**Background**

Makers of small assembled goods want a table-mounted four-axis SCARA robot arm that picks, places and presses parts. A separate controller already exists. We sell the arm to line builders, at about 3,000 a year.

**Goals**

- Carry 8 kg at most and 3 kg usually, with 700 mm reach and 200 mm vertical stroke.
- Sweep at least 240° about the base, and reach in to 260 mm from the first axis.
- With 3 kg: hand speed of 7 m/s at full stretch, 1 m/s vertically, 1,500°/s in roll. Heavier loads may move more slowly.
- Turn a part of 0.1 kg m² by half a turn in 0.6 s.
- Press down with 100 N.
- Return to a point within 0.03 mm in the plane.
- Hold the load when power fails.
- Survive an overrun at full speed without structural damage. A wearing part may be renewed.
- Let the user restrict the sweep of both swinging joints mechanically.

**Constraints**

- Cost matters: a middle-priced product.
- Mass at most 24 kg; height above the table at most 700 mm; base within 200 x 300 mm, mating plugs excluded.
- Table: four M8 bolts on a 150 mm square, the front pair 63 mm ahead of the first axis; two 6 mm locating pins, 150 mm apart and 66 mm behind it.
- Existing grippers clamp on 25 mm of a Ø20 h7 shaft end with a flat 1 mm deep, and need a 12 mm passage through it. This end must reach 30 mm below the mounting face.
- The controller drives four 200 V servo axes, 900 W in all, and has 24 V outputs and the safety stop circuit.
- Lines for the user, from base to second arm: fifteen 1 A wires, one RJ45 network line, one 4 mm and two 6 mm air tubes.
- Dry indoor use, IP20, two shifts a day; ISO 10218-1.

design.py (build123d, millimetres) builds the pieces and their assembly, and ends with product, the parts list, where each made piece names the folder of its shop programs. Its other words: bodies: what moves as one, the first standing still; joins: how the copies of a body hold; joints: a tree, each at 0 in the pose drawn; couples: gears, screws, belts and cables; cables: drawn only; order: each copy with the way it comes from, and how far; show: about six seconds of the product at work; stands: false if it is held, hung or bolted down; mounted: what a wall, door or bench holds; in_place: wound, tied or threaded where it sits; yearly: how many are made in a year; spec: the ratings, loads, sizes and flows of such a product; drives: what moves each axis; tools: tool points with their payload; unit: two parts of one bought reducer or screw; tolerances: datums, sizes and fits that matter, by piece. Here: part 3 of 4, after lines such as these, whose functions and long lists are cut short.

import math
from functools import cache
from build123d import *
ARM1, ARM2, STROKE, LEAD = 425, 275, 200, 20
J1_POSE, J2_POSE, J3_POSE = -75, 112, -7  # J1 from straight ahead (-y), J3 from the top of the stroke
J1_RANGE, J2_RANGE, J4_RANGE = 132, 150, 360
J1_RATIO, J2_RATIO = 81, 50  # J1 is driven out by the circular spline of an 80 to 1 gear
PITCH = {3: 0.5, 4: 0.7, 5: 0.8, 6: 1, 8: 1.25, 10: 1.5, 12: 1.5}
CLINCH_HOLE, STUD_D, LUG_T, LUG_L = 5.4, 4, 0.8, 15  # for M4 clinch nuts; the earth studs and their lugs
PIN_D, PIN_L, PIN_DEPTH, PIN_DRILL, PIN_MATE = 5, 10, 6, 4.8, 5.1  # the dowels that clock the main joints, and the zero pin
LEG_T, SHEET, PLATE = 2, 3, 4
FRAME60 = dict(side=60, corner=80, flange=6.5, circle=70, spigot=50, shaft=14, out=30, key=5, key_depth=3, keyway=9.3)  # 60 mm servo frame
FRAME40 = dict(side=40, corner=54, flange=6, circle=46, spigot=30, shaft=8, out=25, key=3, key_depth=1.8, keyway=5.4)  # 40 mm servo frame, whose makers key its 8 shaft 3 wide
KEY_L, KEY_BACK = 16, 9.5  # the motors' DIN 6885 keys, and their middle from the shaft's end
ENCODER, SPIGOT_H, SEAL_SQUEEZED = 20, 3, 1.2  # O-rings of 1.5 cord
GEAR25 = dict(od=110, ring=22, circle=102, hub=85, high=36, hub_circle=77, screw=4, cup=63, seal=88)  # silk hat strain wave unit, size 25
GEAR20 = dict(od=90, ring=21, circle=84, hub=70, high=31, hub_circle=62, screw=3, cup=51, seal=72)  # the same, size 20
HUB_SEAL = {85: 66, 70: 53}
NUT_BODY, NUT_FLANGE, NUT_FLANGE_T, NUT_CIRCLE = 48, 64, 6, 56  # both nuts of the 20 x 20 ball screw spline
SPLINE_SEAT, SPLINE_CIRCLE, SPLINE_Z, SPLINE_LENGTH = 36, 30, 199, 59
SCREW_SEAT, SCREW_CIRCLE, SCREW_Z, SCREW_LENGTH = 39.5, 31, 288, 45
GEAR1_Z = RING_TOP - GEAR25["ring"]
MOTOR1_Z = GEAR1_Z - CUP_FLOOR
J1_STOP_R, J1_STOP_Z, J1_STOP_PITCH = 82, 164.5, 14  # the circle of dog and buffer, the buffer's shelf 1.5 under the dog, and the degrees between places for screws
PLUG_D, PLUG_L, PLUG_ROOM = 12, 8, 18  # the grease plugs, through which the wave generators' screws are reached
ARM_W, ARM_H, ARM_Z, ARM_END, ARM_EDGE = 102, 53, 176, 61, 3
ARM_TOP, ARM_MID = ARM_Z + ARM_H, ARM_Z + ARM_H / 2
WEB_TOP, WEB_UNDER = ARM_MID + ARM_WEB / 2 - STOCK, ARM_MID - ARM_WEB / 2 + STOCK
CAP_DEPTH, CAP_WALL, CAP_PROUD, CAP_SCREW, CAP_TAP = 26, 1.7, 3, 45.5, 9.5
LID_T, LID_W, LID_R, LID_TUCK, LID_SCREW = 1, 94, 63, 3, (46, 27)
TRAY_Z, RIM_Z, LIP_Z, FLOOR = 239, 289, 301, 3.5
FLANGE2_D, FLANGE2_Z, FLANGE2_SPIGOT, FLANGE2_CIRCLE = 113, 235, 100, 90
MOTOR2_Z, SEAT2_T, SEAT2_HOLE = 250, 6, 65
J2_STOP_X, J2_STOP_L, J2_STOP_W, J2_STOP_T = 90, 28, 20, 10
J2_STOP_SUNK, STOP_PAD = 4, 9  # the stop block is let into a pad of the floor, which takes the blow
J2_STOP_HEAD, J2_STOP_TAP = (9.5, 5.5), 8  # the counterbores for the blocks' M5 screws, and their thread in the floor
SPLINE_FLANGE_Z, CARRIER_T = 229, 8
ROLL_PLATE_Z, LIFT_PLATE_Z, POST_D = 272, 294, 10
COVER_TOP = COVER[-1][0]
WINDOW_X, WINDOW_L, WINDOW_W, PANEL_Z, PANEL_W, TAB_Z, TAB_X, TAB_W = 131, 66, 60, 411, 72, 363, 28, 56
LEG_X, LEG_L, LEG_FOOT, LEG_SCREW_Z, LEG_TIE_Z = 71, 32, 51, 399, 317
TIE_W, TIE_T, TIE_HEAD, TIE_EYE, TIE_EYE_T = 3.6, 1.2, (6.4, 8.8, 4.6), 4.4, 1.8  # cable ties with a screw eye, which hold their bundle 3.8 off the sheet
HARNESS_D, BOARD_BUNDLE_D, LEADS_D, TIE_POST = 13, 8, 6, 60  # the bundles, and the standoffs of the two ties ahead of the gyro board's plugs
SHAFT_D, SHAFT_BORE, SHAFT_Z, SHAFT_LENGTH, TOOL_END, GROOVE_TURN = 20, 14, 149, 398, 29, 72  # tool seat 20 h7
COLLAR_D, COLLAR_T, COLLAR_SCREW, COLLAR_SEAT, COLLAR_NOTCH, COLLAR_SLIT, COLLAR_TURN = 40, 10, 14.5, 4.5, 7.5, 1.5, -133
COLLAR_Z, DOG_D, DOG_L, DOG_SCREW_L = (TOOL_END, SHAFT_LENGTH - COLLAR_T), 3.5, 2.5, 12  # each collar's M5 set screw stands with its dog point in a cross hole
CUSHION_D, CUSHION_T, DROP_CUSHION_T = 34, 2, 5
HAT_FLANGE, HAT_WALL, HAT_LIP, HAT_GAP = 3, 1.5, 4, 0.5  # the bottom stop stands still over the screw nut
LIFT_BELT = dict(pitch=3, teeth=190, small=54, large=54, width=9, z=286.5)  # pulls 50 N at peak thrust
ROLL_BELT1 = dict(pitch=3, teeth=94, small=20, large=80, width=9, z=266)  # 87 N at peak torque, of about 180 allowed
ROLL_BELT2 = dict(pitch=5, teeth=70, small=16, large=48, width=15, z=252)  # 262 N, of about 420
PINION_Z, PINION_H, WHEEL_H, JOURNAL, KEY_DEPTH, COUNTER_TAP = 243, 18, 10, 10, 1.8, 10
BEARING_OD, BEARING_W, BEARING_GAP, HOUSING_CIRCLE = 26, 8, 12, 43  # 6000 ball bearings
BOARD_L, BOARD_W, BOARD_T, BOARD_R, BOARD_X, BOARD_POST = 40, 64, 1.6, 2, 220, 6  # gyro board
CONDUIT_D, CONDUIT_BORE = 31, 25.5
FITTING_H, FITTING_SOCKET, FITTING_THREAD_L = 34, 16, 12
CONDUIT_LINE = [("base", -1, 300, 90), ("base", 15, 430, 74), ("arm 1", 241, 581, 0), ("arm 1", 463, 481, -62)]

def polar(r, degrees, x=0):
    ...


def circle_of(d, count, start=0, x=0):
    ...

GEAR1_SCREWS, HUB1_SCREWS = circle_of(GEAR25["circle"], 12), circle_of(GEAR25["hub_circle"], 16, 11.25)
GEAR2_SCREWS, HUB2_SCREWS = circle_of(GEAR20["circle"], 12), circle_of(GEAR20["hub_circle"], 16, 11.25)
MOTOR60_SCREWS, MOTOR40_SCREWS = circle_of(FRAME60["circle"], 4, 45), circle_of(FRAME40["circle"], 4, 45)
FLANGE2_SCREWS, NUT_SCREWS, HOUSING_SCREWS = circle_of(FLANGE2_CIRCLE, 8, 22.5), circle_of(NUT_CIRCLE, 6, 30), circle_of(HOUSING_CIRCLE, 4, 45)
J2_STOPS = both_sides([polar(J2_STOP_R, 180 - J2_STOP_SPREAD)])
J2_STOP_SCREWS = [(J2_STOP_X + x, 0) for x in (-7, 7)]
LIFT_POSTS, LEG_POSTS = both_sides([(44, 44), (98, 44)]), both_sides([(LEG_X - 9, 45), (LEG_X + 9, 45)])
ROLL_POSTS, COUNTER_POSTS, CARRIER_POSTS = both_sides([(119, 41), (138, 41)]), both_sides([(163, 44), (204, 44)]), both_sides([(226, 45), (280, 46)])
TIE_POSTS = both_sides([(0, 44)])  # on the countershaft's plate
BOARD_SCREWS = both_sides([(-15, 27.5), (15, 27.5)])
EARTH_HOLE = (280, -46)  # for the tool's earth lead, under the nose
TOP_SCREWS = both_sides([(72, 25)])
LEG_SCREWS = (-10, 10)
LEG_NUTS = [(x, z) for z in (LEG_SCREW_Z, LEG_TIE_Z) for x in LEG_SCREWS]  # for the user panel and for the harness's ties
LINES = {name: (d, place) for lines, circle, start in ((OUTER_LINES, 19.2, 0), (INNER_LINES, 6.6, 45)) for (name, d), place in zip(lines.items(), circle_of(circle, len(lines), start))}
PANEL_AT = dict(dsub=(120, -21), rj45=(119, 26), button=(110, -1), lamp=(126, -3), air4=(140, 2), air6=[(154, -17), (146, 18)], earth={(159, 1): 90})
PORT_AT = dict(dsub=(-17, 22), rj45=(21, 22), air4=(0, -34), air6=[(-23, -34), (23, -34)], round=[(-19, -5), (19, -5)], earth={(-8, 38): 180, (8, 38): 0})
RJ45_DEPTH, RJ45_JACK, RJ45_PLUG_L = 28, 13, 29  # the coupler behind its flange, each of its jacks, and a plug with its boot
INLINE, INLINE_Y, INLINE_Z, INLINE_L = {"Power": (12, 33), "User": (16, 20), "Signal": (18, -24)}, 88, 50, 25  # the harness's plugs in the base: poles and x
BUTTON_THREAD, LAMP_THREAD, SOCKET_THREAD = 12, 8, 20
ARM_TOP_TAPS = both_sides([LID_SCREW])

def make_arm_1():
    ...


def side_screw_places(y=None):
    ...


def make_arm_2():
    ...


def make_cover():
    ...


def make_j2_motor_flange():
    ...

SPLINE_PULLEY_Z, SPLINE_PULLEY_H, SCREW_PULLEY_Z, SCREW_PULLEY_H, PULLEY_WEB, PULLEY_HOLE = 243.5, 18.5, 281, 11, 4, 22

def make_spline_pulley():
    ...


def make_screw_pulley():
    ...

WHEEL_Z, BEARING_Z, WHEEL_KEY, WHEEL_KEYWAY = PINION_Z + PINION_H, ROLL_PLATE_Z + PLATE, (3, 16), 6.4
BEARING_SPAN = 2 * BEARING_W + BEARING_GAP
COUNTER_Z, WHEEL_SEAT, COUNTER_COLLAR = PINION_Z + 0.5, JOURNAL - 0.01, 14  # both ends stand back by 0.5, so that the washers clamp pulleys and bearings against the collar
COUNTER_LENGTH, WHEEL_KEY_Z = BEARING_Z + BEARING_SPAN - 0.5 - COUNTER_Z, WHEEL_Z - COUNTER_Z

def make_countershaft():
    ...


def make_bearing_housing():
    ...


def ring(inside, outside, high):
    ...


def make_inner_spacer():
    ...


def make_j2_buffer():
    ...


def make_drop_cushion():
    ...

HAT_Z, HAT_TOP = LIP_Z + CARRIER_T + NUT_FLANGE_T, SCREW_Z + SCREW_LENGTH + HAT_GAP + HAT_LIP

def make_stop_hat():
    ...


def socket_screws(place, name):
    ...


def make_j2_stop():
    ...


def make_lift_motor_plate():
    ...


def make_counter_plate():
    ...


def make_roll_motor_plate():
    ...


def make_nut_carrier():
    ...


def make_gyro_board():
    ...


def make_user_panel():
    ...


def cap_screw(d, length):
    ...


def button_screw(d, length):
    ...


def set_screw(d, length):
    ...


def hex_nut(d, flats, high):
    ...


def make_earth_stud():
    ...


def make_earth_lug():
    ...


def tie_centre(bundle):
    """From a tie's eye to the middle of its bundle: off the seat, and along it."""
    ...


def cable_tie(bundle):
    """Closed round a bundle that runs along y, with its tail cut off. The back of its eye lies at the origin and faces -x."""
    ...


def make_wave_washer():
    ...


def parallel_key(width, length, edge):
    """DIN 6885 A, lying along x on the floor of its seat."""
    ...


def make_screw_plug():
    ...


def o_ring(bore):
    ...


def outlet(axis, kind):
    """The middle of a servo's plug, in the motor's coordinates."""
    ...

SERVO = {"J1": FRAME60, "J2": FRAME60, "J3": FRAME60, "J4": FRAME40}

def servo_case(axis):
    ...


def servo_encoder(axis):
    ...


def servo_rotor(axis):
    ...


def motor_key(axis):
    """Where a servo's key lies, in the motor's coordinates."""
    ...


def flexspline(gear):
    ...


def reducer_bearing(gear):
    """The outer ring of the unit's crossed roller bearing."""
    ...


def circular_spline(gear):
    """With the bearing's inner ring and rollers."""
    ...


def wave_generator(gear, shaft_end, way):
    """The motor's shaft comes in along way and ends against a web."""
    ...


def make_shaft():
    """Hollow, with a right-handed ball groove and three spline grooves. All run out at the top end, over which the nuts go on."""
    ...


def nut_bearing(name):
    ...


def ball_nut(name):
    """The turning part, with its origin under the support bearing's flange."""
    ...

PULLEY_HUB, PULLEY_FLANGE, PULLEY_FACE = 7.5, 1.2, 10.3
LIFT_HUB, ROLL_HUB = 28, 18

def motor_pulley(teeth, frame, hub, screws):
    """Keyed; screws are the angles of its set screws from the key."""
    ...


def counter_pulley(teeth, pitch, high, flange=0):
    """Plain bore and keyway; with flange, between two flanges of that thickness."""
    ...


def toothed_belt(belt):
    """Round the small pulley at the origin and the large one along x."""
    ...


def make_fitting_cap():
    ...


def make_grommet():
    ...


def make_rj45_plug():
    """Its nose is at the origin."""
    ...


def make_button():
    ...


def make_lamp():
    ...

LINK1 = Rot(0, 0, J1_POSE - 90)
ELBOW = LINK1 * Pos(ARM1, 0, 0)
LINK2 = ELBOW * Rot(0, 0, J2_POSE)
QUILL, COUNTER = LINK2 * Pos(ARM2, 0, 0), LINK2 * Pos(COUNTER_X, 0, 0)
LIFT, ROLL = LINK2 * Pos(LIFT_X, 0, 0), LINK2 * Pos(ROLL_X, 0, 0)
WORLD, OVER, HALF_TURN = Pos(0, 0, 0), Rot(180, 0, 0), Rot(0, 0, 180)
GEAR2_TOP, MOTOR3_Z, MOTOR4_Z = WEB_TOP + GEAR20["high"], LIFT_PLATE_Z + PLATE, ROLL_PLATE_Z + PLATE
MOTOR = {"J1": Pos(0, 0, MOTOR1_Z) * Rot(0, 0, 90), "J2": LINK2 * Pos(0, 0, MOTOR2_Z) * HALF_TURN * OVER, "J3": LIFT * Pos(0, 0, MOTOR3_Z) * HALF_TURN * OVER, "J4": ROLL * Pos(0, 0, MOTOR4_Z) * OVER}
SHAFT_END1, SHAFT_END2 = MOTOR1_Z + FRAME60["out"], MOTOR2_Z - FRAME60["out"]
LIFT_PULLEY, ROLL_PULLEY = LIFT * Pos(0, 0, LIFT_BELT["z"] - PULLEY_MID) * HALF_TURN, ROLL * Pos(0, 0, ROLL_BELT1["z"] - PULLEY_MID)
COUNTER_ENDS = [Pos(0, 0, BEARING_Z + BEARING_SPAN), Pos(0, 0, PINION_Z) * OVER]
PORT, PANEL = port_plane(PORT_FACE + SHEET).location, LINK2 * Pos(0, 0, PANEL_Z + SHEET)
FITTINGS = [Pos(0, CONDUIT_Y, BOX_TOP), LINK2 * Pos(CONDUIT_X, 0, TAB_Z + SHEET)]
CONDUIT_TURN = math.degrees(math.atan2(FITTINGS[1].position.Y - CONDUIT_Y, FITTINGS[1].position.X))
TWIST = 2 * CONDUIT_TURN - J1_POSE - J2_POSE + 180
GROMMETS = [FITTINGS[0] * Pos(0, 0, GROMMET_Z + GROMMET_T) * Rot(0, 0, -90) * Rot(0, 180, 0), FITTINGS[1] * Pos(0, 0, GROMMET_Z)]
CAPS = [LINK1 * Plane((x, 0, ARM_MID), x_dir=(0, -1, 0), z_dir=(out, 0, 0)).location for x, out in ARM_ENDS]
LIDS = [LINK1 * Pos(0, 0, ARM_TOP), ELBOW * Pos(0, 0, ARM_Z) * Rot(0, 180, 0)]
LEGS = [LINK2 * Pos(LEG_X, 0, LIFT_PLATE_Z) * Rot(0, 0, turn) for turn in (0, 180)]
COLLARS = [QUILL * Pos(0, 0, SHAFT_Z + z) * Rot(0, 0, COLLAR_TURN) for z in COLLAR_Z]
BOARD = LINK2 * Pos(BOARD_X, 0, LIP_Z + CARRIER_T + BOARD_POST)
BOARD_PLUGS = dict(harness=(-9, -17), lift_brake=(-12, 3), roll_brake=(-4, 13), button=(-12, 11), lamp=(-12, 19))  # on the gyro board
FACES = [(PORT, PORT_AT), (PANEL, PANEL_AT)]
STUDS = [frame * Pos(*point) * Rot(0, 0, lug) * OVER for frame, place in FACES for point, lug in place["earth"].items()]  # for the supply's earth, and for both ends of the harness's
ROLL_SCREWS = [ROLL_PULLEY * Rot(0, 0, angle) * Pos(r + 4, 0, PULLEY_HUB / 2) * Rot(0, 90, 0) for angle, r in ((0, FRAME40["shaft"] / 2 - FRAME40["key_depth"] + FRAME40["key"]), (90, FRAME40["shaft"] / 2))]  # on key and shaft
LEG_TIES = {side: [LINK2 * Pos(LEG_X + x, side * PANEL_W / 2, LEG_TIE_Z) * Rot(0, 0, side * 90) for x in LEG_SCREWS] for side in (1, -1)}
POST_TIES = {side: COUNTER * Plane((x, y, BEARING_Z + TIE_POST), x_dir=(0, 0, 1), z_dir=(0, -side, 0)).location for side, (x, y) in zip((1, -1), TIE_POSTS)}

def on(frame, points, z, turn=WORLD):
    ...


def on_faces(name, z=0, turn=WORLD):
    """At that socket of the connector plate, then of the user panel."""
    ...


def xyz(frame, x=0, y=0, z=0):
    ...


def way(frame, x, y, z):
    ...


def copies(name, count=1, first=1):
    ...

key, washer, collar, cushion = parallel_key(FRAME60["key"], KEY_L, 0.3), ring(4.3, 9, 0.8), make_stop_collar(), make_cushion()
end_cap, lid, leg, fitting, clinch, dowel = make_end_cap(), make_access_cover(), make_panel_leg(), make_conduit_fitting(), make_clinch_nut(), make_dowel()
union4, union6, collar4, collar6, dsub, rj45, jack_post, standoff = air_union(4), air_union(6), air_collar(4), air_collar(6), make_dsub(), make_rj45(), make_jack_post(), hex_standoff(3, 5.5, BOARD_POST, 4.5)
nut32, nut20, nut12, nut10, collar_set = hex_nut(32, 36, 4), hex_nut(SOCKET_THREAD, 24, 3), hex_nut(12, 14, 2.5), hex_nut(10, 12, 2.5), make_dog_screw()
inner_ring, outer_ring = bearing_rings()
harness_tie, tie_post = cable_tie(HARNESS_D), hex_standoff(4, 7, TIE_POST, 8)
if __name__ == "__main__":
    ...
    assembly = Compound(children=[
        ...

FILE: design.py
        LINK1 * make_arm_1(),  # Arm 1-1
        *[p * cap_screw(4, 35) for p in on(LINK1, HUB1_SCREWS, WEB_TOP)],  # J1 arm screw, thread lock
        LINK1 * Pos(J1_STOP_R, 0, ARM_Z) * OVER * cap_screw(10, 30),  # J1 dog screw-1
        *[p * cap_screw(8, 30) for p in on(ELBOW, J2_STOPS, ARM_TOP)],  # J2 stop screw
        ELBOW * Pos(0, 0, ARM_TOP) * make_j2_buffer(),  # J2 stop buffer-1
        *[p * end_cap for p in CAPS],  # End cap
        *[p * cap_screw(4, 10) for cap in CAPS for p in on(cap, [(CAP_SCREW, 0), (-CAP_SCREW, 0)], 2)],  # End cap screw
        *[p * lid for p in LIDS],  # Access cover
        *[p * button_screw(4, 8) for place in LIDS for p in on(place, ARM_TOP_TAPS, LID_T)],  # Access cover screw
        *[p * make_screw_plug() for p in (LINK1 * Pos(0, 0, WEB_UNDER), ELBOW * Pos(0, 0, WEB_UNDER) * OVER)],  # Grease plug
        *[MOTOR[axis] * Pos(0, 0, SEAL_SQUEEZED / 2) * o_ring(FRAME60["spigot"]) for axis in ("J1", "J2")],  # Motor O-ring
        ELBOW * Pos(0, 0, WEB_TOP) * flexspline(GEAR20),  # J2 flexspline-1
        ELBOW * Pos(0, 0, WEB_TOP) * reducer_bearing(GEAR20),  # J2 crossed roller ring-1

        LINK2 * Pos(0, 0, WEB_TOP) * circular_spline(GEAR20),  # J2 circular spline-1
        LINK2 * Pos(0, 0, WEB_TOP) * HALF_TURN * wave_generator(GEAR20, SHAFT_END2 - WEB_TOP, -1),  # J2 wave generator-1
        ELBOW * Pos(0, 0, WEB_TOP + SEAL_SQUEEZED / 2) * o_ring(GEAR20["seal"]),  # J2 lower O-ring-1
        ELBOW * Pos(0, 0, GEAR2_TOP - SEAL_SQUEEZED / 2) * o_ring(HUB_SEAL[GEAR20["hub"]]),  # J2 upper O-ring-1
        *[p * cap_screw(3, 30) for p in on(ELBOW, GEAR2_SCREWS, WEB_TOP + GEAR20["ring"])],  # J2 ring screw, thread lock
        LINK2 * Pos(0, 0, FLANGE2_Z) * make_j2_motor_flange(),  # J2 motor flange-1
        *[p * cap_screw(3, 16) for p in on(LINK2, HUB2_SCREWS, MOTOR2_Z - 3.5)],  # J2 hub screw, thread lock
        MOTOR["J2"] * servo_case("J2"),  # J2 motor-1
        MOTOR["J2"] * servo_encoder("J2"),  # J2 encoder-1
        MOTOR["J2"] * servo_rotor("J2"),  # J2 rotor-1
        *[p * cap_screw(4, 12) for p in on(MOTOR["J2"], MOTOR60_SCREWS, -FRAME60["flange"], OVER)],  # J2 motor screw
        LINK2 * make_arm_2(),  # Arm 2-1
        *[p * cap_screw(5, 16) for p in on(LINK2, FLANGE2_SCREWS, MOTOR2_Z + SEAT2_T)],  # Arm 2 screw, thread lock
        LINK2 * Pos(0, 0, TRAY_Z + J2_STOP_SUNK - J2_STOP_T) * make_j2_stop(),  # J2 stop block-1
        *[p * cap_screw(5, 12) for p in on(LINK2, J2_STOP_SCREWS, TRAY_Z + J2_STOP_SUNK - J2_STOP_T + J2_STOP_HEAD[1], OVER)],  # Stop block screw, thread lock
        LINK2 * Pos(*EARTH_HOLE, TRAY_Z) * OVER * button_screw(3, 6),  # Tool earth screw-1
        QUILL * Pos(0, 0, SHAFT_Z) * make_shaft(),  # Ball screw spline shaft-1
        *[p * collar for p in COLLARS],  # Stop collar
        *[p * Pos(COLLAR_SCREW, COLLAR_SEAT, COLLAR_T / 2) * Rot(-90, 0, 0) * cap_screw(4, 12) for p in COLLARS],  # Collar screw, thread lock
        *[p * Pos(0, SHAFT_D / 2 + DOG_SCREW_L - DOG_L, COLLAR_T / 2) * Rot(-90, 0, 0) * collar_set for p in COLLARS],  # Collar set screw, thread lock
        QUILL * Pos(0, 0, SPLINE_FLANGE_Z) * nut_bearing("spline"),  # Spline nut bearing-1
        QUILL * Pos(0, 0, SPLINE_FLANGE_Z) * ball_nut("spline"),  # Spline nut-1
        QUILL * Pos(0, 0, LIP_Z + CARRIER_T) * nut_bearing("screw"),  # Screw nut bearing-1
        QUILL * Pos(0, 0, LIP_Z + CARRIER_T) * ball_nut("screw"),  # Ball screw nut-1
        *[p * cap_screw(4, 12) for p in on(QUILL, NUT_SCREWS, SPLINE_FLANGE_Z + NUT_FLANGE_T)],  # Nut flange screw
        QUILL * Pos(0, 0, SPLINE_Z - CUSHION_T) * cushion,  # Cushion-1
        QUILL * Pos(0, 0, HAT_Z) * make_stop_hat(),  # Stop hat-1
        *[p * cap_screw(4, 16) for p in on(QUILL, NUT_SCREWS, HAT_Z + HAT_FLANGE)],  # Stop hat screw
        QUILL * Pos(0, 0, HAT_TOP) * make_drop_cushion(),  # Drop cushion-1
        QUILL * Pos(0, 0, SPLINE_PULLEY_Z) * make_spline_pulley(),  # Spline pulley-1
        *[p * cap_screw(4, 12) for p in on(QUILL, circle_of(SPLINE_CIRCLE, 4), SPLINE_PULLEY_Z + SPLINE_PULLEY_H)],  # Spline pulley screw, thread lock
        QUILL * Pos(0, 0, SCREW_PULLEY_Z) * make_screw_pulley(),  # Screw pulley-1
        *[p * cap_screw(4, 14) for p in on(QUILL, circle_of(SCREW_CIRCLE, 4), SCREW_PULLEY_Z, OVER)],  # Screw pulley screw, thread lock
        QUILL * Pos(0, 0, LIP_Z) * make_nut_carrier(),  # Nut carrier-1
        *[p * washer for p in on(LINK2, CARRIER_POSTS, LIP_Z + CARRIER_T)],  # Carrier washer
        *[p * cap_screw(4, 16) for p in on(LINK2, CARRIER_POSTS, LIP_Z + CARRIER_T + 0.8)],  # Carrier screw
        LIFT * Pos(0, 0, LIFT_PLATE_Z) * make_lift_motor_plate(),  # J3 motor plate-1
        MOTOR["J3"] * servo_case("J3"),  # J3 motor-1
        MOTOR["J3"] * servo_encoder("J3"),  # J3 encoder-1
        MOTOR["J3"] * servo_rotor("J3"),  # J3 rotor-1
        *[p * cap_screw(4, 12) for p in on(MOTOR["J3"], MOTOR60_SCREWS, -FRAME60["flange"], OVER)],  # J3 motor screw
        LIFT_PULLEY * motor_pulley(LIFT_BELT["small"], FRAME60, LIFT_HUB, [0]),  # J3 motor pulley-1
        LIFT_PULLEY * Pos(LIFT_HUB / 2, 0, PULLEY_HUB / 2) * Rot(0, 90, 0) * set_screw(4, 5),  # J3 pulley set screw, thread lock-1
        LIFT * Pos(0, 0, LIFT_BELT["z"]) * toothed_belt(LIFT_BELT),  # J3 belt-1
        COUNTER * Pos(0, 0, ROLL_PLATE_Z) * make_counter_plate(),  # Countershaft plate-1
        ROLL * Pos(0, 0, ROLL_PLATE_Z) * make_roll_motor_plate(),  # J4 motor plate-1
        *[p * washer for p in on(LINK2, LIFT_POSTS, MOTOR3_Z) + on(LINK2, COUNTER_POSTS, BEARING_Z) + on(LINK2, ROLL_POSTS, MOTOR4_Z)],  # Slot washer
        *[p * cap_screw(4, 12) for p in on(LINK2, LIFT_POSTS, MOTOR3_Z + 0.8) + on(LINK2, COUNTER_POSTS, BEARING_Z + 0.8)],  # Plate screw
        *[p * cap_screw(4, 12) for p in on(LINK2, ROLL_POSTS, MOTOR4_Z + 0.8)],  # J4 plate screw
        MOTOR["J4"] * servo_case("J4"),  # J4 motor-1
        MOTOR["J4"] * servo_encoder("J4"),  # J4 encoder-1
        MOTOR["J4"] * servo_rotor("J4"),  # J4 rotor-1
        *[p * cap_screw(4, 10) for p in on(MOTOR["J4"], MOTOR40_SCREWS, -FRAME40["flange"], OVER)],  # J4 motor screw
        MOTOR["J4"] * motor_key("J4") * parallel_key(FRAME40["key"], KEY_L, 0.2),  # J4 motor key-1
        ROLL_PULLEY * motor_pulley(ROLL_BELT1["small"], FRAME40, ROLL_HUB, [0, 90]),  # J4 motor pulley-1
        *[p * set_screw(4, 4) for p in ROLL_SCREWS],  # J4 pulley set screw, thread lock
        ROLL * Pos(0, 0, ROLL_BELT1["z"]) * toothed_belt(ROLL_BELT1),  # J4 first belt-1
        COUNTER * Pos(0, 0, ROLL_BELT2["z"]) * toothed_belt(ROLL_BELT2),  # J4 second belt-1
        COUNTER * Pos(0, 0, COUNTER_Z) * make_countershaft(),  # Countershaft-1
        COUNTER * Pos(JOURNAL / 2 - KEY_DEPTH, 0, COUNTER_Z + WHEEL_KEY_Z) * Rot(0, 90, 0) * parallel_key(*WHEEL_KEY, 0.2),  # Countershaft key-1
        COUNTER * Pos(0, 0, WHEEL_Z) * counter_pulley(ROLL_BELT1["large"], ROLL_BELT1["pitch"], WHEEL_H),  # Countershaft pulley-1
        COUNTER * Pos(0, 0, PINION_Z) * counter_pulley(ROLL_BELT2["small"], ROLL_BELT2["pitch"], PINION_H, 1),  # Countershaft pinion-1
        COUNTER * Pos(0, 0, BEARING_Z) * make_bearing_housing(),  # Bearing housing-1
        *[p * cap_screw(4, 8) for p in on(COUNTER, HOUSING_SCREWS, BEARING_Z + PLATE)],  # Housing screw
        *[COUNTER * Pos(0, 0, BEARING_Z + z) * inner_ring for z in (0, BEARING_W + BEARING_GAP)],  # Bearing inner ring
        *[COUNTER * Pos(0, 0, BEARING_Z + z) * outer_ring for z in (0, BEARING_W + BEARING_GAP)],  # Bearing outer ring
        COUNTER * Pos(0, 0, BEARING_Z + BEARING_W) * make_inner_spacer(),  # Inner spacer-1
        COUNTER * Pos(0, 0, BEARING_Z + BEARING_SPAN) * make_wave_washer(),  # Wave washer-1
        *[COUNTER * p * ring(5.3, 15, 1) for p in COUNTER_ENDS],  # Countershaft washer
        *[COUNTER * p * Pos(0, 0, 1) * button_screw(5, 10) for p in COUNTER_ENDS],  # Countershaft screw, thread lock
        BOARD * make_gyro_board(),  # Gyro board-1
        *[p * standoff for p in on(BOARD, BOARD_SCREWS, -BOARD_POST)],  # Board standoff
        *[p * button_screw(3, 5) for p in on(BOARD, BOARD_SCREWS, BOARD_T)],  # Board screw
        *[p * leg for p in LEGS],  # Panel leg
        *[p * cap_screw(4, 10) for p in on(LINK2, LEG_POSTS, LIFT_PLATE_Z + LEG_T)],  # Leg screw
        LINK2 * make_user_panel(),  # User panel-1
        *[p * Pos(x, PANEL_W / 2 + SHEET, LEG_SCREW_Z - LIFT_PLATE_Z) * Rot(-90, 0, 0) * button_screw(4, 8) for p in LEGS for x in LEG_SCREWS],  # Panel screw
        *[p * Pos(x, PANEL_W / 2 - LEG_T, z - LIFT_PLATE_Z) * Rot(90, 0, 0) * clinch for p in LEGS for x, z in LEG_NUTS],  # Clinch nut
        *[p * clinch for p in on(PANEL, TOP_SCREWS, -SHEET, OVER)],  # Clinch nut
        *[p * harness_tie for p in LEG_TIES[1] + LEG_TIES[-1]],  # Harness tie
        *[p * tie_post for p in on(COUNTER, TIE_POSTS, BEARING_Z)],  # Tie standoff
        POST_TIES[1] * cable_tie(LEADS_D),  # Lead tie-1
        POST_TIES[-1] * cable_tie(BOARD_BUNDLE_D),  # Board cable tie-1
        *[p * Pos(TIE_EYE_T, 0, 0) * Rot(0, 90, 0) * button_screw(4, 6) for p in [*LEG_TIES[1], *LEG_TIES[-1], *POST_TIES.values()]],  # Tie screw
        *[p * make_earth_stud() for p in STUDS],  # Earth stud
        *[p * Pos(0, 0, SHEET) * make_earth_lug() for p in STUDS],  # Earth lug
        *[p * Pos(0, 0, SHEET + LUG_T) * ring(4.3, 8, 0.6) for p in STUDS],  # Earth lock washer
        *[p * Pos(0, 0, SHEET + LUG_T + 0.6) * hex_nut(4, 7, 3.2) for p in STUDS],  # Earth nut
        *[p * dsub for p in on_faces("dsub")],  # D-sub socket
        *[p * jack_post for frame, place in FACES for p in on(frame, socket_screws(place, "dsub"), 1)],  # D-sub jack post
        *[p * rj45 for p in on_faces("rj45")],  # RJ45 socket
        *[p * make_rj45_plug() for p in on_faces("rj45", RJ45_JACK - RJ45_DEPTH)],  # RJ45 plug
        *[p * button_screw(3, 6) for frame, place in FACES for p in on(frame, socket_screws(place, "rj45"), 2)],  # RJ45 screw
        *[p * union4 for p in on_faces("air4")],  # Air union 4
        *[p * collar4 for p in on_faces("air4")],  # Air collar 4
        *[p * nut10 for p in on_faces("air4", -SHEET, OVER)],  # Air nut 4
        *[p * union6 for p in on_faces("air6")],  # Air union 6
        *[p * collar6 for p in on_faces("air6")[::2]],  # White air collar 6
        *[p * collar6 for p in on_faces("air6")[1::2]],  # Blue air collar 6
        *[p * nut12 for p in on_faces("air6", -SHEET, OVER)],  # Air nut 6
        PANEL * Pos(*PANEL_AT["button"]) * make_button(),  # Brake release button-1
        PANEL * Pos(*PANEL_AT["button"], -SHEET) * OVER * nut12,  # Button nut-1
        PANEL * Pos(*PANEL_AT["lamp"]) * make_lamp(),  # Motor power lamp-1
        PANEL * Pos(*PANEL_AT["lamp"], -SHEET) * OVER * hex_nut(LAMP_THREAD, 10, 2),  # Lamp nut-1
        *[p * fitting for p in FITTINGS],  # Conduit fitting
        *[p * make_fitting_cap() for p in FITTINGS],  # Conduit fitting cap
        *[p * Pos(0, 0, -wall) * OVER * nut32 for p, wall in zip(FITTINGS, (4, SHEET))],  # Conduit nut
        *[p * make_grommet() for p in GROMMETS],  # Strain relief grommet
        LINK2 * make_cover(),  # Cover-1
        *[LINK2 * p * button_screw(4, 8) for p in side_screw_places()],  # Cover screw
        *[p * button_screw(4, 10) for p in on(LINK2, TOP_SCREWS, COVER_TOP)],  # Cover screw top
    ])


# ---- the product
def made(folder, material, finish, **more):
    return {"folder": folder, "material": material, "finish": finish, **more}


def unit(name, material, finish, grams, threads=(), **more):
    return {"bought": name, "material": material, "finish": finish, "grams": grams, **({"threads": list(threads)} if threads else {}), **more}


def thread(d, start, end, pitch=None, male=False):
    return {"male": male, "d": d, "pitch": pitch or PITCH[d], "from": list(start), "to": list(end)}


def taps(d, points, z0, z1):
    return [thread(d, (x, y, z0), (x, y, z1)) for x, y in points]


def barrel(d, pitch, length):
    return [thread(d, (0, 0, 0), (0, 0, -length), pitch, True)]


def hub_thread(r, hub, angle):
    return thread(4, (*polar(r, angle), PULLEY_HUB / 2), (*polar(hub / 2, angle), PULLEY_HUB / 2))


def standoff_unit(d, flats, length, depth, grams):
    threads = [thread(d, (0, 0, -1.5 * PITCH[d]), (0, 0, -2 * d), male=True)] + taps(d, [(0, 0)], length, length - depth)
    return unit(f"male-female hexagon standoff M{d} x {length} + {2 * d}, {flats} across flats, brass", "brass", "brass", grams, threads)


def lock_nut(d, pitch, flats, high, grams):
    return unit(f"hex lock nut M{d}x{pitch}, {flats} across flats, {high} high", "brass", "nickel", grams, [thread(d, (0, 0, 0), (0, 0, high), pitch)])


def servo(axis, name, grams):
    end = taps(5, [(0, 0)], FRAME60["out"], FRAME60["out"] - 10) if SERVO[axis] is FRAME60 else ()
    return {f"{axis} motor": unit(name, "aluminium", "dark grey paint", round(0.68 * grams)), f"{axis} encoder": unit(name, "PBT-GF30", "black plastic", round(0.07 * grams)),
            f"{axis} rotor": unit(name, "steel C45", "bright steel", round(0.25 * grams), end)}


def reducer(axis, gear, name, grams):
    hub = taps(gear["screw"], circle_of(gear["hub_circle"], 16, 11.25), gear["high"], gear["high"] - 10)
    return {f"{axis} flexspline": unit(name, "alloy steel", "grey steel", round(0.1 * grams)), f"{axis} crossed roller ring": unit(name, "bearing steel", "bright steel", round(0.36 * grams)),
            f"{axis} circular spline": unit(name, "bearing steel", "blackened steel", round(0.38 * grams), hub), f"{axis} wave generator": unit(name, "alloy steel", "bright steel", round(0.16 * grams)),
            f"{axis} lower O-ring": {"bought": f"ORING {gear['seal']}x1.5"}, f"{axis} upper O-ring": {"bought": f"ORING {HUB_SEAL[gear['hub']]}x1.5"}}


def belt_unit(belt, grams):
    return unit(f"timing belt {belt['pitch']}GT, {belt['pitch']} mm pitch, {belt['width']} wide, endless, {belt['pitch'] * belt['teeth']} long, {belt['teeth']} teeth", "rubber", "black rubber", grams, flexible=True)


BALL_UNIT = "ball screw spline unit 20 x 20, hollow shaft, rotary nuts on angular contact bearings, 7.3 kN"
FITTING_UNIT = "swivel fitting M32x1.5 for corrugated conduit 32, with strain relief: body, split grommet for 13 lines, and cap"
LOCKED = ", thread lock"
# name: standard, and how many
SCREWS = {
    "Bottom plate screw": ("ISO7380 M4x8", 6), "Connector plate screw": ("ISO7380 M4x8", 4), "J1 flange screw" + LOCKED: ("ISO4762 M4x12", 12), "J1 motor screw": ("ISO4762 M4x12", 4),
    "Wave generator screw" + LOCKED: ("ISO4762 M5x12", 2), "J1 ring screw" + LOCKED: ("ISO4762 M4x30", 12), "J1 stop screw": ("ISO4762 M10x20", 2), "J1 arm screw" + LOCKED: ("ISO4762 M4x35", 16),
    "J1 dog screw": ("ISO4762 M10x30", 1), "J2 stop screw": ("ISO4762 M8x30", 2), "End cap screw": ("ISO4762 M4x10", 4), "Access cover screw": ("ISO7380 M4x8", 4),
    "J2 ring screw" + LOCKED: ("ISO4762 M3x30", 12), "J2 hub screw" + LOCKED: ("ISO4762 M3x16", 16), "J2 motor screw": ("ISO4762 M4x12", 4), "Arm 2 screw" + LOCKED: ("ISO4762 M5x16", 8),
    "Stop block screw" + LOCKED: ("ISO4762 M5x12", 2), "Tool earth screw": ("ISO7380 M3x6", 1), "Collar screw" + LOCKED: ("ISO4762 M4x12", 2), "Nut flange screw": ("ISO4762 M4x12", 6), "Stop hat screw": ("ISO4762 M4x16", 6),
    "Spline pulley screw" + LOCKED: ("ISO4762 M4x12", 4), "Screw pulley screw" + LOCKED: ("ISO4762 M4x14", 4), "Carrier screw": ("ISO4762 M4x16", 4), "J3 motor screw": ("ISO4762 M4x12", 4),
    "J3 pulley set screw" + LOCKED: ("ISO4026 M4x5", 1), "Plate screw": ("ISO4762 M4x12", 8), "J4 plate screw": ("ISO4762 M4x12", 4), "J4 motor screw": ("ISO4762 M4x10", 4), "J4 pulley set screw" + LOCKED: ("ISO4026 M4x4", 2),
    "Housing screw": ("ISO4762 M4x8", 4), "Countershaft screw" + LOCKED: ("ISO7380 M5x10", 2), "Board screw": ("ISO7380 M3x5", 4), "Leg screw": ("ISO4762 M4x10", 4), "Panel screw": ("ISO7380 M4x8", 4),
    "Tie screw": ("ISO7380 M4x6", 6), "RJ45 screw": ("ISO7380 M3x6", 4), "Cover screw": ("ISO7380 M4x8", 6), "Cover screw top": ("ISO7380 M4x10", 2),
}
DOG_SCREWS = copies("Collar set screw" + LOCKED, 2)
BRIGHT = ("Bottom plate screw", "Connector plate screw", "End cap screw", "Access cover screw", "Tool earth screw", "Collar screw" + LOCKED, "RJ45 screw", "Cover screw", "Cover screw top")
FINISHES = {**dict.fromkeys(BRIGHT, "stainless steel"), "J1 dog screw": "zinc steel"}  # all stop screws are of class 12.9, the dog in zinc flake
TIES = {"Harness tie": HARNESS_D, "Lead tie": LEADS_D, "Board cable tie": BOARD_BUNDLE_D}


def screws(*names):
    return [copy for name in names for full in (name, name + LOCKED) if full in SCREWS for copy in copies(full, SCREWS[full][1])]


def one(*names):
    return [name + "-1" for name in names]


def fittings(face):
    """What stands on the connector plate (0) or the user panel (1): from outside, from inside, and the screws."""
    k = face + 1
    outside = [f"{name}-{k}" for name in ("D-sub socket", "RJ45 socket", "Air union 4", "Air collar 4", "White air collar 6", "Blue air collar 6")] + copies("Air union 6", 2, 2 * face + 1)
    inside = [f"Air nut 4-{k}"] + copies("Air nut 6", 2, 2 * face + 1)
    outside += one("Brake release button", "Motor power lamp") if face else one("Power socket", "Signal socket")
    inside += one("Button nut", "Lamp nut") if face else copies("Socket nut", 2)
    return outside, inside, copies("D-sub jack post", 2, 2 * face + 1) + copies("RJ45 screw", 2, 2 * face + 1)


def conduit_end(k):
    return [f"{name}-{k}" for name in ("Conduit fitting", "Strain relief grommet", "Conduit fitting cap")]


EARTHING = ("Earth stud", "Earth lug", "Earth lock washer", "Earth nut")


def earthing(stud):
    """The stud is pressed in from outside; lug, washer and nut follow from inside."""
    return [put(f"{name}-{stud + 1}", way(STUDS[stud], 0, 0, 1 if k else -1), 30) for k, name in enumerate(EARTHING)]


def put(what, way=(0, 0, 1), travel=150):
    return {"put": [what] if isinstance(what, str) else what, "from": list(way), "travel": travel}


def group(name, first, *steps):
    return {"group": name, "steps": [{"put": first}, *steps]}


def motor(axis):
    return one(f"{axis} motor", f"{axis} encoder", f"{axis} rotor")


def gear(axis):
    return one(f"{axis} flexspline", f"{axis} crossed roller ring", f"{axis} circular spline", f"{axis} wave generator")


def hinge(name, on_body, moves, frame, z, travel=None):
    return {"name": name, "type": "hinge", "on": on_body, "moves": moves, "at": xyz(frame, 0, 0, z), "axis": [0, 0, 1], **({"range": travel} if travel else {})}


def limits(seat, *fits, faces=(), within=0.015, zeros=(), **form):
    """A piece's drawing: the face that it seats on, its close fits, of which the first locates the rest, faces that are held to the seat in height and form, and holes for the zero pin."""
    features = [{"at": list(place), "d": d, "size": size, "ra": 0.8, **({"position": 0.05} if k else {})} for k, (place, d, size) in enumerate(fits)]
    features += [{"at": list(place), "place": within, **form} for place in faces]
    features += [{"at": list(place), "d": PIN_D, "size": "H7", "ra": 0.8, "position": 0.15} for place in zeros]  # their angle is calibrated once, and the pin only finds it again
    return {"general": "ISO 2768-mK", "datums": [list(seat), list(fits[0][0])], "features": features}


def in_base(*points):
    """Points of a cable as x, y, z and heading."""
    return [["base", [x, y, z], way(WORLD, *heading)] for x, y, z, heading in points]


def in_arm(*points):
    return [["arm 2", xyz(LINK2, x, y, z), way(LINK2, *heading)] for x, y, z, heading in points]


def at_plug(axis, kind, side, heading):
    """On the face of a servo's plug that looks along side; heading is 1 away from it and -1 into it."""
    half = (2, 4, 4) if kind == "brake" else (3.5, 5.5, 6)
    return ["base" if axis == "J1" else "arm 2", xyz(MOTOR[axis], *(c + s * h for c, s, h in zip(outlet(axis, kind), side, half))), way(MOTOR[axis], *(heading * s for s in side))]


def at_port(x, y, depth):
    return ["base", xyz(PORT, x, y, -depth), [0, -1, 0]]


def at_panel(x, y, depth):
    return ["arm 2", xyz(PANEL, x, y, -depth), [0, 0, 1]]


def at_lug(body, stud, heading):
    return [body, xyz(STUDS[stud], LUG_L, 0, SHEET + 2.3), way(STUDS[stud], heading, 0, 0)]


def at_board(name, heading):
    return ["arm 2", xyz(BOARD, *BOARD_PLUGS[name], 7.5), [0, 0, heading]]


def at_inline(name, end, y=0):
    """At the lower (0) or upper (1) face of a plug in the base, going up."""
    return ["base", [INLINE[name][1], INLINE_Y + y, INLINE_Z + end * INLINE_L], [0, 0, 1]]


def arch(x=0, y=0, lead=FITTING_SOCKET + FITTING_THREAD_L):
    """Points along the conduit for a wire that lies at x, y in the upper fitting, follows the bundle's twist, and runs on by lead at both ends."""
    start, end = ((f * Pos(0, 0, FITTING_SOCKET)).position for f in FITTINGS)
    along, up = Vector(polar(1, CONDUIT_TURN)), Vector(0, 0, 1)
    span, points = (end - start).dot(along), []
    rows = [("base", 0, start.Z - lead, 90), *[("base", 0, start.Z, 90)] * (lead > 0), *CONDUIT_LINE, ("arm 2", span, end.Z + FITTING_H, -90), ("arm 2", span, end.Z - lead, -90)]
    for k, (body, s, z, slope) in enumerate(rows):
        offset = (LINK2 * Rot(0, 0, TWIST * min(1, max(0, (len(rows) - 2 - k) / (len(rows) - 3)))) * Pos(x, y)).position - LINK2.position
        out = offset.dot(along)
        ahead, rise = polar(1, slope)
        place = Vector(start.X, start.Y, z) + along * (s - out) + offset + (up * ahead - along * rise) * out
        points.append([body, [round(v, 2) for v in place], [round(v, 4) for v in along * ahead + up * rise]])
    return points


def cable(d, colour, *points):
    return {"d": d, "finish": colour, "through": list(points)}


def harness(name, colour, start, *rest):
    """From the base through the conduit into the second arm."""
    d, seat = LINES[name]
    return cable(d, colour, *start, *arch(*seat), *rest)


def in_tie(tie, bundle, d, angle, heading=1):
    """A line that lies against the strap, at that angle from straight off the tie's seat."""
    x, z = polar((bundle - d) / 2, angle)
    return ["arm 2", xyz(tie * Pos(tie_centre(bundle)), x, 0, z), way(LINK2, heading, 0, 0)]


def along_leg(side, d, angle, heading=1):
    """Through both ties of a leg."""
    return [in_tie(tie, HARNESS_D, d, angle, heading) for tie in LEG_TIES[side][::heading]]


def tied(name, side, angle):
    return along_leg(side, LINES[name][0], angle)


def from_socket(which, x, y):
    u, v = PORT_AT["round"][which]
    return at_port(u + x, v + y, 17)


UPWARD, BELOW, AHEAD, LEFT, RIGHT = (0, 0, 1), (0, 0, -1), way(LINK2, 1, 0, 0), way(LINK2, 0, 1, 0), way(LINK2, 0, -1, 0)
INWARD, REAR = [0, -1, 0], [0, 1, 0]
RJ45_REACH = RJ45_DEPTH - RJ45_JACK + RJ45_PLUG_L
BALL_NUT_TOP = SPLINE_Z + SPLINE_LENGTH - SPLINE_FLANGE_Z
BALL_NUT_END = SCREW_Z - LIP_Z - CARRIER_T

product = {
    "name": "Four-axis SCARA robot arm, 700 mm reach, 8 kg",
    "yearly": 3000,
    "pieces": {
        "Base": made("base", "aluminium A380", "#e4e5e6 paint"),
        "Bottom plate": made("bottom_plate", "steel DC01", "zinc steel"),
        "Connector plate": made("connector_plate", "steel DC01", "zinc steel"),
        "J1 motor flange": made("j1_motor_flange", "aluminium 6061-T6", "bright aluminium"),
        "J1 output flange": made("j1_output_flange", "aluminium 6061-T6", "#58595b anodised aluminium"),
        "Arm 1": made("arm_1", "aluminium 6063-T6", "aluminium"),
        "End cap": made("end_cap", "ABS", "#b4b5b5 plastic"),
        "Access cover": made("access_cover", "aluminium 5052-H32", "aluminium"),
        "Stop buffer": made("stop_buffer", "TPU", "black rubber"),
        "J2 stop buffer": made("j2_stop_buffer", "TPU", "black rubber"),
        "J2 motor flange": made("j2_motor_flange", "aluminium 6061-T6", "#2a2a2c anodised aluminium"),
        "Arm 2": made("arm_2", "aluminium A380", "#0a2fa0 paint"),
        "J2 stop block": made("j2_stop_block", "mild steel S235", "blackened steel"),
        "Stop collar": made("stop_collar", "free-cutting steel 11SMnPb30", "nickel"),
        "Cushion": made("cushion", "rubber NBR", "black rubber"),
        "Stop hat": made("stop_hat", "aluminium 6061-T6", "aluminium"),
        "Drop cushion": made("drop_cushion", "rubber NBR", "black rubber"),
        "Spline pulley": made("spline_pulley", "aluminium 6061-T6", "aluminium"),
        "Screw pulley": made("screw_pulley", "aluminium 6061-T6", "aluminium"),
        "Nut carrier": made("nut_carrier", "aluminium 6061-T6", "aluminium"),
        "J3 motor plate": made("j3_motor_plate", "mild steel S235", "zinc steel"),
        "Countershaft plate": made("countershaft_plate", "mild steel S235", "zinc steel"),
        "J4 motor plate": made("j4_motor_plate", "mild steel S235", "zinc steel"),
        "Countershaft": made("countershaft", "steel C45", "blackened steel"),
        "Bearing housing": made("bearing_housing", "aluminium 6061-T6", "aluminium"),
        "Inner spacer": made("inner_spacer", "aluminium 6061-T6", "aluminium"),
        "Gyro board": made("gyro_board", "FR4", "green"),
        "Panel leg": made("panel_leg", "steel DC01", "zinc steel"),
        "User panel": made("user_panel", "steel DC01", "zinc steel"),
        "Cover": made("cover", "ABS V0", "#e6e6e6 plastic"),
        **servo("J1", "AC servo motor 400 W, 200 V, 60 frame, 1.27 N m, 6000 rpm, with oil seal and battery-less multi-turn absolute encoder", 1250),
        **servo("J2", "AC servo motor 200 W, 200 V, 60 frame, 0.64 N m, 6000 rpm, with oil seal and battery-less multi-turn absolute encoder", 850),
        **servo("J3", "AC servo motor 200 W, 200 V, 60 frame, 0.64 N m, 6000 rpm, with battery-less multi-turn absolute encoder and spring-applied 24 V brake 1.27 N m", 1400),
        **servo("J4", "AC servo motor 100 W, 200 V, 40 frame, 0.32 N m, 6000 rpm, with battery-less multi-turn absolute encoder and spring-applied 24 V brake 0.32 N m", 680),
        **reducer("J1", GEAR25, "strain wave reducer, silk hat unit 25, 80 to 1, 63 N m, with crossed roller bearing", 1400),
        **reducer("J2", GEAR20, "strain wave reducer, silk hat unit 20, 50 to 1, 25 N m, with crossed roller bearing", 850),
        "Ball screw spline shaft": unit(BALL_UNIT, "bearing steel", "bright steel", 490),
        "Spline nut": unit(BALL_UNIT, "bearing steel", "grey steel", 330, taps(4, circle_of(SPLINE_CIRCLE, 4), BALL_NUT_TOP, BALL_NUT_TOP - 10)),
        "Spline nut bearing": unit(BALL_UNIT, "bearing steel", "bright steel", 150),
        "Ball screw nut": unit(BALL_UNIT, "bearing steel", "grey steel", 300, taps(4, circle_of(SCREW_CIRCLE, 4), BALL_NUT_END, BALL_NUT_END + 10)),
        "Screw nut bearing": unit(BALL_UNIT, "bearing steel", "bright steel", 120),
        "J3 motor pulley": unit("timing pulley 3GT, 54 teeth, 9 mm belt, bore 14, keyway", "aluminium 6061", "aluminium", 72, [hub_thread(FRAME60["keyway"], LIFT_HUB, 0)]),
        "J4 motor pulley": unit("timing pulley 3GT, 20 teeth, 9 mm belt, bore 8 H7, keyway, two set screws", "aluminium 6061", "aluminium", 11,
                                [hub_thread(FRAME40["keyway"], ROLL_HUB, 0), hub_thread(FRAME40["shaft"] / 2, ROLL_HUB, 90)]),
        "Countershaft pulley": unit("timing pulley 3GT, 80 teeth, 9 mm belt, no flanges, bore 10 H7, keyway", "aluminium 6061", "aluminium", 115),
        "Countershaft pinion": unit("timing pulley 5GT, 16 teeth, 15 mm belt, two flanges, bore 10 H7, keyway", "steel C45", "blackened steel", 48),
        "J3 belt": belt_unit(LIFT_BELT, 12),
        "J4 first belt": belt_unit(ROLL_BELT1, 6),

        "J4 second belt": belt_unit(ROLL_BELT2, 20),
        "Bearing inner ring": {"bought": "BEARING 6000"},
        "Bearing outer ring": {"bought": "BEARING 6000"},
        "Wave washer": unit("wave spring washer for bearing 6000, 25.6 x 21.4 x 0.3, 40 N", "spring steel", "bright steel", 0.365, flexible=True),
        "Countershaft washer": unit("large or penny washer ISO7093 M5, 15 x 1, zinc steel", "steel", "zinc steel", 1.2),
        "Carrier washer": {"bought": "ISO7089 M4"},
        "Slot washer": {"bought": "ISO7089 M4"},
        "Motor key": unit("parallel key DIN6885 A 5 x 5 x 16, steel C45", "steel C45", "bright steel", 2.93),
        **{name: unit("parallel key DIN6885 A 3 x 3 x 16, steel C45", "steel C45", "bright steel", 1.08) for name in ("J4 motor key", "Countershaft key")},
        "Clocking dowel": {"bought": f"ISO2338 {PIN_D}x{PIN_L}"},
        "Collar set screw" + LOCKED: unit("set screw ISO 4028 M5 x 12 with dog point, 45H", "alloy steel", "blackened steel", 1.3, barrel(5, PITCH[5], DOG_SCREW_L - DOG_L)),
        "Clinch nut": {"bought": "CLINCH M4"},
        "Earth stud": {"bought": "STUD M4x12"},
        "Earth lug": unit("crimp ring terminal for an M4 earth stud, tinned", "copper", "tin", 0.8),
        "Earth lock washer": unit("serrated lock washer DIN 6798 A, M4", "spring steel", "zinc steel", 0.2),
        "Earth nut": {"bought": "ISO4032 M4"},
        "Grease plug": unit("socket plug M12x1.5 x 8 with captive seal", "steel", "zinc steel", 11, barrel(PLUG_D, PITCH[PLUG_D], PLUG_L)),
        "Motor O-ring": {"bought": f"ORING {FRAME60['spigot']}x1.5"},
        "Board standoff": standoff_unit(3, 5.5, BOARD_POST, 4.5, 1.41),
        "Tie standoff": standoff_unit(4, 7, TIE_POST, 8, 21.5),
        **{name: unit(f"nylon cable tie 3.6 x 150 with an M4 screw eye, 180 N, closed on a bundle of {d}", "pa66", "natural white nylon", 0.81) for name, d in TIES.items()},
        "Power socket": unit("circular panel plug M23, 18 poles, 250 V 8 A, keyed", "brass", "nickel", 55, barrel(SOCKET_THREAD, 1.5, 10)),
        "Signal socket": unit("circular panel plug M23, 24 poles, 60 V 2 A, keyed", "brass", "nickel", 55, barrel(SOCKET_THREAD, 1.5, 10)),
        "Socket nut": lock_nut(SOCKET_THREAD, 1.5, 24, 3, 5),
        "D-sub socket": unit("D-sub socket, 15 poles, 1 A", "steel", "nickel", 9),
        "D-sub jack post": unit("D-sub jack post M3 x 5", "brass", "nickel", 1, barrel(3, 0.5, 5)),
        "RJ45 socket": unit("RJ45 panel coupler, 8 poles, Cat 5e", "PC", "black plastic", 8),
        "RJ45 plug": unit("RJ45 plug, 8 poles, Cat 5e, with latch and short boot", "PC", "grey plastic", 2),
        **{f"{name} inline plug": unit(f"wire-to-wire plug and receptacle, 3 mm pitch, {poles} poles, 250 V 5 A, keyed and latched", "PA6", "black plastic", round(0.45 * poles)) for name, (poles, _) in INLINE.items()},
        "Air union 4": unit("push-in bulkhead union, 4 mm tube, 10 bar", "brass", "nickel", 13, barrel(10, 1, 11)),
        "Air collar 4": unit("push-in bulkhead union, 4 mm tube, 10 bar", "acetal (POM)", "blue plastic", 0.2),
        "Air nut 4": lock_nut(10, 1, 12, 2.5, 1),
        "Air union 6": unit("push-in bulkhead union, 6 mm tube, 10 bar", "brass", "nickel", 18, barrel(12, 1, 11)),
        "White air collar 6": unit("push-in bulkhead union, 6 mm tube, 10 bar", "acetal (POM)", "white plastic", 0.3),
        "Blue air collar 6": unit("push-in bulkhead union, 6 mm tube, 10 bar", "acetal (POM)", "blue plastic", 0.3),
        "Air nut 6": lock_nut(12, 1, 14, 2.5, 1.3),
        "Brake release button": unit("push button 12 mm, momentary, 24 V 2 A", "stainless steel 304", "stainless steel", 9, barrel(BUTTON_THREAD, 1, 11)),
        "Button nut": lock_nut(BUTTON_THREAD, 1, 14, 2.5, 1.3),
        "Motor power lamp": unit("indicator lamp 8 mm, LED, 24 V DC 10 mA, orange", "PC", "orange plastic", 3, barrel(LAMP_THREAD, 0.75, 11)),
        "Lamp nut": lock_nut(LAMP_THREAD, 0.75, 10, 2, 0.6),
        "Conduit fitting": unit(FITTING_UNIT, "PA6", "black plastic", 10, barrel(32, 1.5, FITTING_THREAD_L)),
        "Conduit fitting cap": unit(FITTING_UNIT, "PA6", "black plastic", 14),
        "Strain relief grommet": unit(FITTING_UNIT, "rubber NBR", "black rubber", 7),
        "Conduit nut": lock_nut(32, 1.5, 36, 4, 12),
        **{name: {"bought": standard, **({"finish": FINISHES[name]} if name in FINISHES else {})} for name, (standard, _) in SCREWS.items()},
    },
    "bodies": {
        "base": ["Base-1"],
        "J1 rotor": one("J1 rotor", "Motor key", "J1 wave generator") + screws("Wave generator screw")[:1],
        "arm 1": one("Arm 1", "J1 circular spline", "J1 upper O-ring", "J1 output flange", "J2 flexspline", "J2 crossed roller ring", "J2 lower O-ring", "J2 stop buffer") + ["Clocking dowel-2"]
        + copies("Grease plug", 2) + copies("End cap", 2) + copies("Access cover", 2) + screws("J1 arm screw", "J1 dog screw", "J2 stop screw", "End cap screw", "Access cover screw", "J2 ring screw"),
        "J2 rotor": one("J2 rotor", "J2 wave generator") + ["Motor key-2"] + screws("Wave generator screw")[1:],
        "arm 2": one("Arm 2", "J2 circular spline", "J2 upper O-ring", "J2 motor flange", "J2 motor", "J2 encoder", "J2 stop block", "Spline nut bearing", "Screw nut bearing", "Nut carrier", "J3 motor plate", "J3 motor",
                     "J3 encoder", "J3 belt", "Countershaft plate", "J4 motor plate", "J4 motor", "J4 encoder", "J4 first belt", "J4 second belt", "Bearing housing", "Wave washer", "Gyro board", "User panel", "Cover",
                     "Stop hat", "Drop cushion", "Lead tie", "Board cable tie")
        + ["Motor O-ring-2", "Clocking dowel-3", "RJ45 plug-2"] + copies("Carrier washer", 4) + copies("Slot washer", 12) + copies("Bearing outer ring", 2) + copies("Board standoff", 4) + copies("Panel leg", 2) + copies("Clinch nut", 10)
        + copies("Harness tie", 4) + copies("Tie standoff", 2) + [name + "-3" for name in EARTHING] + ["Conduit nut-2"] + conduit_end(2) + sum(fittings(1), [])
        + screws("J2 hub screw", "J2 motor screw", "Arm 2 screw", "Stop block screw", "Tool earth screw", "Nut flange screw", "Stop hat screw", "Carrier screw", "J3 motor screw", "Plate screw", "J4 plate screw", "J4 motor screw",
                 "Housing screw", "Board screw", "Leg screw", "Panel screw", "Tie screw", "Cover screw", "Cover screw top"),
        "spline nut": one("Spline nut", "Spline pulley", "Cushion") + screws("Spline pulley screw"),
        "shaft": one("Ball screw spline shaft") + copies("Stop collar", 2) + screws("Collar screw") + DOG_SCREWS,
        "screw nut": one("Ball screw nut", "Screw pulley") + screws("Screw pulley screw"),
        "J3 rotor": one("J3 rotor", "J3 motor pulley") + screws("J3 pulley set screw") + ["Motor key-3"],
        "countershaft": one("Countershaft", "Countershaft key", "Countershaft pulley", "Countershaft pinion", "Inner spacer") + copies("Countershaft washer", 2) + copies("Bearing inner ring", 2) + screws("Countershaft screw"),
        "J4 rotor": one("J4 rotor", "J4 motor key", "J4 motor pulley") + screws("J4 pulley set screw"),
    },
    "joins": [
        *[[f"Motor key-{k}", f"J{k} rotor-1", "press"] for k in (1, 2, 3)], ["J4 motor key-1", "J4 rotor-1", "press"], ["Countershaft key-1", "Countershaft-1", "press"],
        *[["Stop buffer-1", screw, "press"] for screw in screws("J1 stop screw")], *[["J2 stop buffer-1", screw, "press"] for screw in screws("J2 stop screw")],
        *[[pin, piece, "press"] for pin, piece in zip(copies("Clocking dowel", 3), one("Base", "J1 output flange", "J2 motor flange"))],  # m6 pins in reamed holes, drawn size on size
        *[[nut, sheet, "press"] for nut, sheet in zip(copies("Clinch nut", 10), ["Panel leg-1"] * 4 + ["Panel leg-2"] * 4 + ["User panel-1"] * 2)],
        *[[stud, sheet, "press"] for stud, sheet in zip(copies("Earth stud", 3), ["Connector plate-1"] * 2 + ["User panel-1"])],  # studs and nuts are self-clinching, drawn without their knurls
        *[[ring_copy, "Countershaft-1", "press"] for ring_copy in copies("Bearing inner ring", 2)],  # tight by the journal's limits and clamped endwise; drawn size on size
        *[[collar_copy, "Ball screw spline shaft-1", "clamp"] for collar_copy in copies("Stop collar", 2)],
        *[[f"RJ45 plug-{k}", f"RJ45 socket-{k}", "snap"] for k in (1, 2)],
        ["Cushion-1", "Spline nut-1", "glue"], ["Drop cushion-1", "Stop hat-1", "glue"],
    ],
    "joints": [
        hinge("J1", "base", "arm 1", WORLD, GEAR1_Z + 12, [-J1_RANGE - J1_POSE, J1_RANGE - J1_POSE]),
        hinge("J2", "arm 1", "arm 2", ELBOW, WEB_TOP + 12, [-J2_RANGE - J2_POSE, J2_RANGE - J2_POSE]),
        hinge("J4", "arm 2", "spline nut", QUILL, SPLINE_FLANGE_Z, [-J4_RANGE, J4_RANGE]),
        {"name": "J3", "type": "slide", "on": "spline nut", "moves": "shaft", "at": xyz(QUILL, 0, 0, SPLINE_FLANGE_Z), "axis": [0, 0, 1], "range": [-STROKE - J3_POSE, -J3_POSE]},
        hinge("J1 motor", "base", "J1 rotor", WORLD, MOTOR1_Z),
        hinge("J2 motor", "arm 2", "J2 rotor", ELBOW, MOTOR2_Z),
        hinge("J3 nut", "arm 2", "screw nut", QUILL, LIP_Z + CARRIER_T),
        hinge("J3 motor", "arm 2", "J3 rotor", LIFT, MOTOR3_Z),
        hinge("J4 countershaft", "arm 2", "countershaft", COUNTER, BEARING_Z + BEARING_SPAN / 2),
        hinge("J4 motor", "arm 2", "J4 rotor", ROLL, MOTOR4_Z),
    ],
    "couples": [
        {"follows": "J1 motor", "drive": "J1", "ratio": J1_RATIO, "between": ["J1 wave generator-1", "J1 circular spline-1"], "unit": True},
        {"follows": "J2 motor", "drive": "J2", "ratio": J2_RATIO, "between": ["J2 wave generator-1", "J2 flexspline-1"], "unit": True},
        # the J3 motor also turns the screw nut along with J4, so that the shaft keeps its height; only the share for the lift is coupled
        {"follows": "J3 nut", "drive": "J3", "ratio": -360 / LEAD, "between": ["Ball screw nut-1", "Ball screw spline shaft-1"], "unit": True},
        {"follows": "J3 motor", "drive": "J3 nut", "between": ["J3 motor pulley-1", "Screw pulley-1"], "belt": "J3 belt-1"},
        {"follows": "J4 countershaft", "drive": "J4", "between": ["Countershaft pinion-1", "Spline pulley-1"], "belt": "J4 second belt-1"},
        {"follows": "J4 motor", "drive": "J4 countershaft", "between": ["J4 motor pulley-1", "Countershaft pulley-1"], "belt": "J4 first belt-1"},
    ],
    # The speeds hold for the rated 3 kg, with which J1 at full speed asks 43 N m of J2. The controller lowers speed and acceleration for the payload that it is given, and ahead of each
    # range's end: with 8 kg and the elbow square, J1 runs at 300 degrees a second at most, which asks 38 N m.
    # J1 and J2 have no brakes, so their stops take a run at full speed, stretched out with 3 kg. J1: 125 J squeeze the 30 mm of urethane ahead of a screw by 15, with 17 kN at the peak
    # on screws that shear at 42. J2: 38 J squeeze 20 mm by 8, with 10 kN on screws that shear at 27. A buffer is renewed after such a blow.
    "drives": [
        {"joint": "J1", "by": ["J1 motor-1", "J1 rotor-1"], "rated": 63, "peak": 137, "speed": 420},
        {"joint": "J2", "by": ["J2 motor-1", "J2 rotor-1"], "rated": 24, "peak": 56, "speed": 720},
        {"joint": "J3", "by": ["J3 motor-1", "J3 rotor-1"], "rated": 175, "peak": 350, "speed": 1100, "brake": True, "with": "J4"},
        {"joint": "J4", "by": ["J4 motor-1", "J4 rotor-1"], "rated": 3.4, "peak": 10, "speed": 2000, "brake": True},
    ],
    "tools": [{"on": "Ball screw spline shaft-1", "at": xyz(QUILL, 0, 0, SHAFT_Z), "payload_kg": 8}],
    # Rails, all from the controller (200 to 240 V, 1.5 kVA). Its two-channel stop circuit cuts the four servo drivers, shorts the motors' phases to brake them, and opens the dry contacts of the brake output:
    #   motor phases 200 V, through the power socket: J1 2.8 A (9 A peak) by a 4 x 0.75 cable; J2 and J3 1.6 A (5 A), J4 0.9 A (3 A) by 4 x 0.5 ETFE cables; each from its own driver, which trips on overload
    #   5 V 1 A, through the signal socket: the four encoders, which keep their turns without power, each by its own 4-core cable to its driver's serial input
    #   24 V 1 A, through the signal socket to the gyro board: gyro (RS-485 to the controller), J3 and J4 brakes 0.3 and 0.25 A (brake output, or the release button), lamp 10 mA (lamp output)
    #   earth: power socket to its own stud on the connector plate, from a second stud there to the user panel's, and in each motor cable
    #   user lines, plate to panel: 15 wires of 1 A, one network cable, one 4 mm and two 6 mm air tubes
    # The lines in the conduit are robot cables and polyurethane tubes for a twist of 360 degrees a metre. In the second arm they are tied to both legs, and ahead of the board's plugs.
    # Every line that ends on the connector plate lies in a loop in the base, so that the plate can be drawn out by 100 mm with all of them connected.
    "cables": [
        cable(CONDUIT_D, "black plastic", *arch(lead=0)),  # the conduit: a bought corrugated tube, snapped into both fittings, that holds the 13 lines
        cable(6.5, "orange rubber", from_socket(0, -4, 2.5), *in_base((46, 111, 103, (0.1, -0.6, 1)), (18, 64, 134, (-1, -0.4, -0.3)), (-14, 66, 82, (0.1, -0.3, -1))), at_plug("J1", "power", (1, 0, 0), -1)),
        cable(3.5, "black rubber", from_socket(1, 3, 3), *in_base((-47, 110, 108, (0.1, -0.8, 1)), (-41, 54, 105, (0.3, -0.4, -1)), (-11, 65, 47, (1, -0.5, -0.4))), at_plug("J1", "encoder", (1, 0, 0), -1)),
        cable(6, "grey rubber", from_socket(0, -1, -4), *in_base((14, 126, 41, (-0.3, 0.1, -1)), (15, 113, 15, (0.4, -1, -0.5)), (24, 96, 16, (0.7, -1, 0.7))), at_inline("Power", 0)),
        cable(6, "grey rubber", from_socket(1, 0, -3), *in_base((-23, 138, 68, (-0.7, -1, -0.7)), (-48, 124, 21, (0.1, -0.9, -1)), (-40, 102, 14, (0.6, -1, 0.3))), at_inline("Signal", 0)),
        cable(6, "grey rubber", at_port(*PORT_AT["dsub"], 12), *in_base((15, 139, 93, (-0.4, -0.8, -1)), (5, 121, 31, (0.4, -1, -0.7)), (15, 97, 31, (0.4, -1, 0.7))), at_inline("User", 0)),
        cable(2.5, "green rubber", from_socket(0, 3, 3), *in_base((26, 139, 93, (0.7, 0, 1)), (35, 154, 113, (-0.2, 1, 0.6))), at_lug("base", 0, -1)),
        harness("J2 power", "orange rubber", [at_inline("Power", 1, -6)], *in_arm((-34, 5, 326, (-0.5, 0.2, -1))), at_plug("J2", "power", (0, 0, -1), -1)),
        harness("J2 encoder", "black rubber", [at_inline("Signal", 1, -9), *in_base((-3, 109, 113, (0.3, 0.6, 1)))], at_plug("J2", "encoder", (0, 0, -1), -1)),
        harness("J3 power", "orange rubber", [at_inline("Power", 1, 6), *in_base((8, 139, 119, (-1, -0.1, 0.9)))],
                *in_arm((10, 2, 338, (1, 0.2, -0.6)), (27, 5, 337, (1, 0.2, 0.5))), at_plug("J3", "power", (0, 0, 1), -1)),
        harness("J3 encoder", "black rubber", [at_inline("Signal", 1, 3), *in_base((-12, 111, 108, (0.5, 0.8, 1)))],
                *in_arm((15, -6, 335, (1, -0.4, 0.1)), (34, -7, 356, (0.2, 0.2, 1))), at_plug("J3", "encoder", (0, 0, 1), -1)),
        harness("J4 power", "orange rubber", [at_inline("Power", 1)],
                *in_arm((1, 26, 326, (1, 0.8, -0.3)), (38, 45, 329, (1, 0.4, 0.1))), *tied("J4 power", 1, 322), *in_arm((144, 35, 344, (0.8, -1, 0.1))), at_plug("J4", "power", (0, -1, 0), -1)),
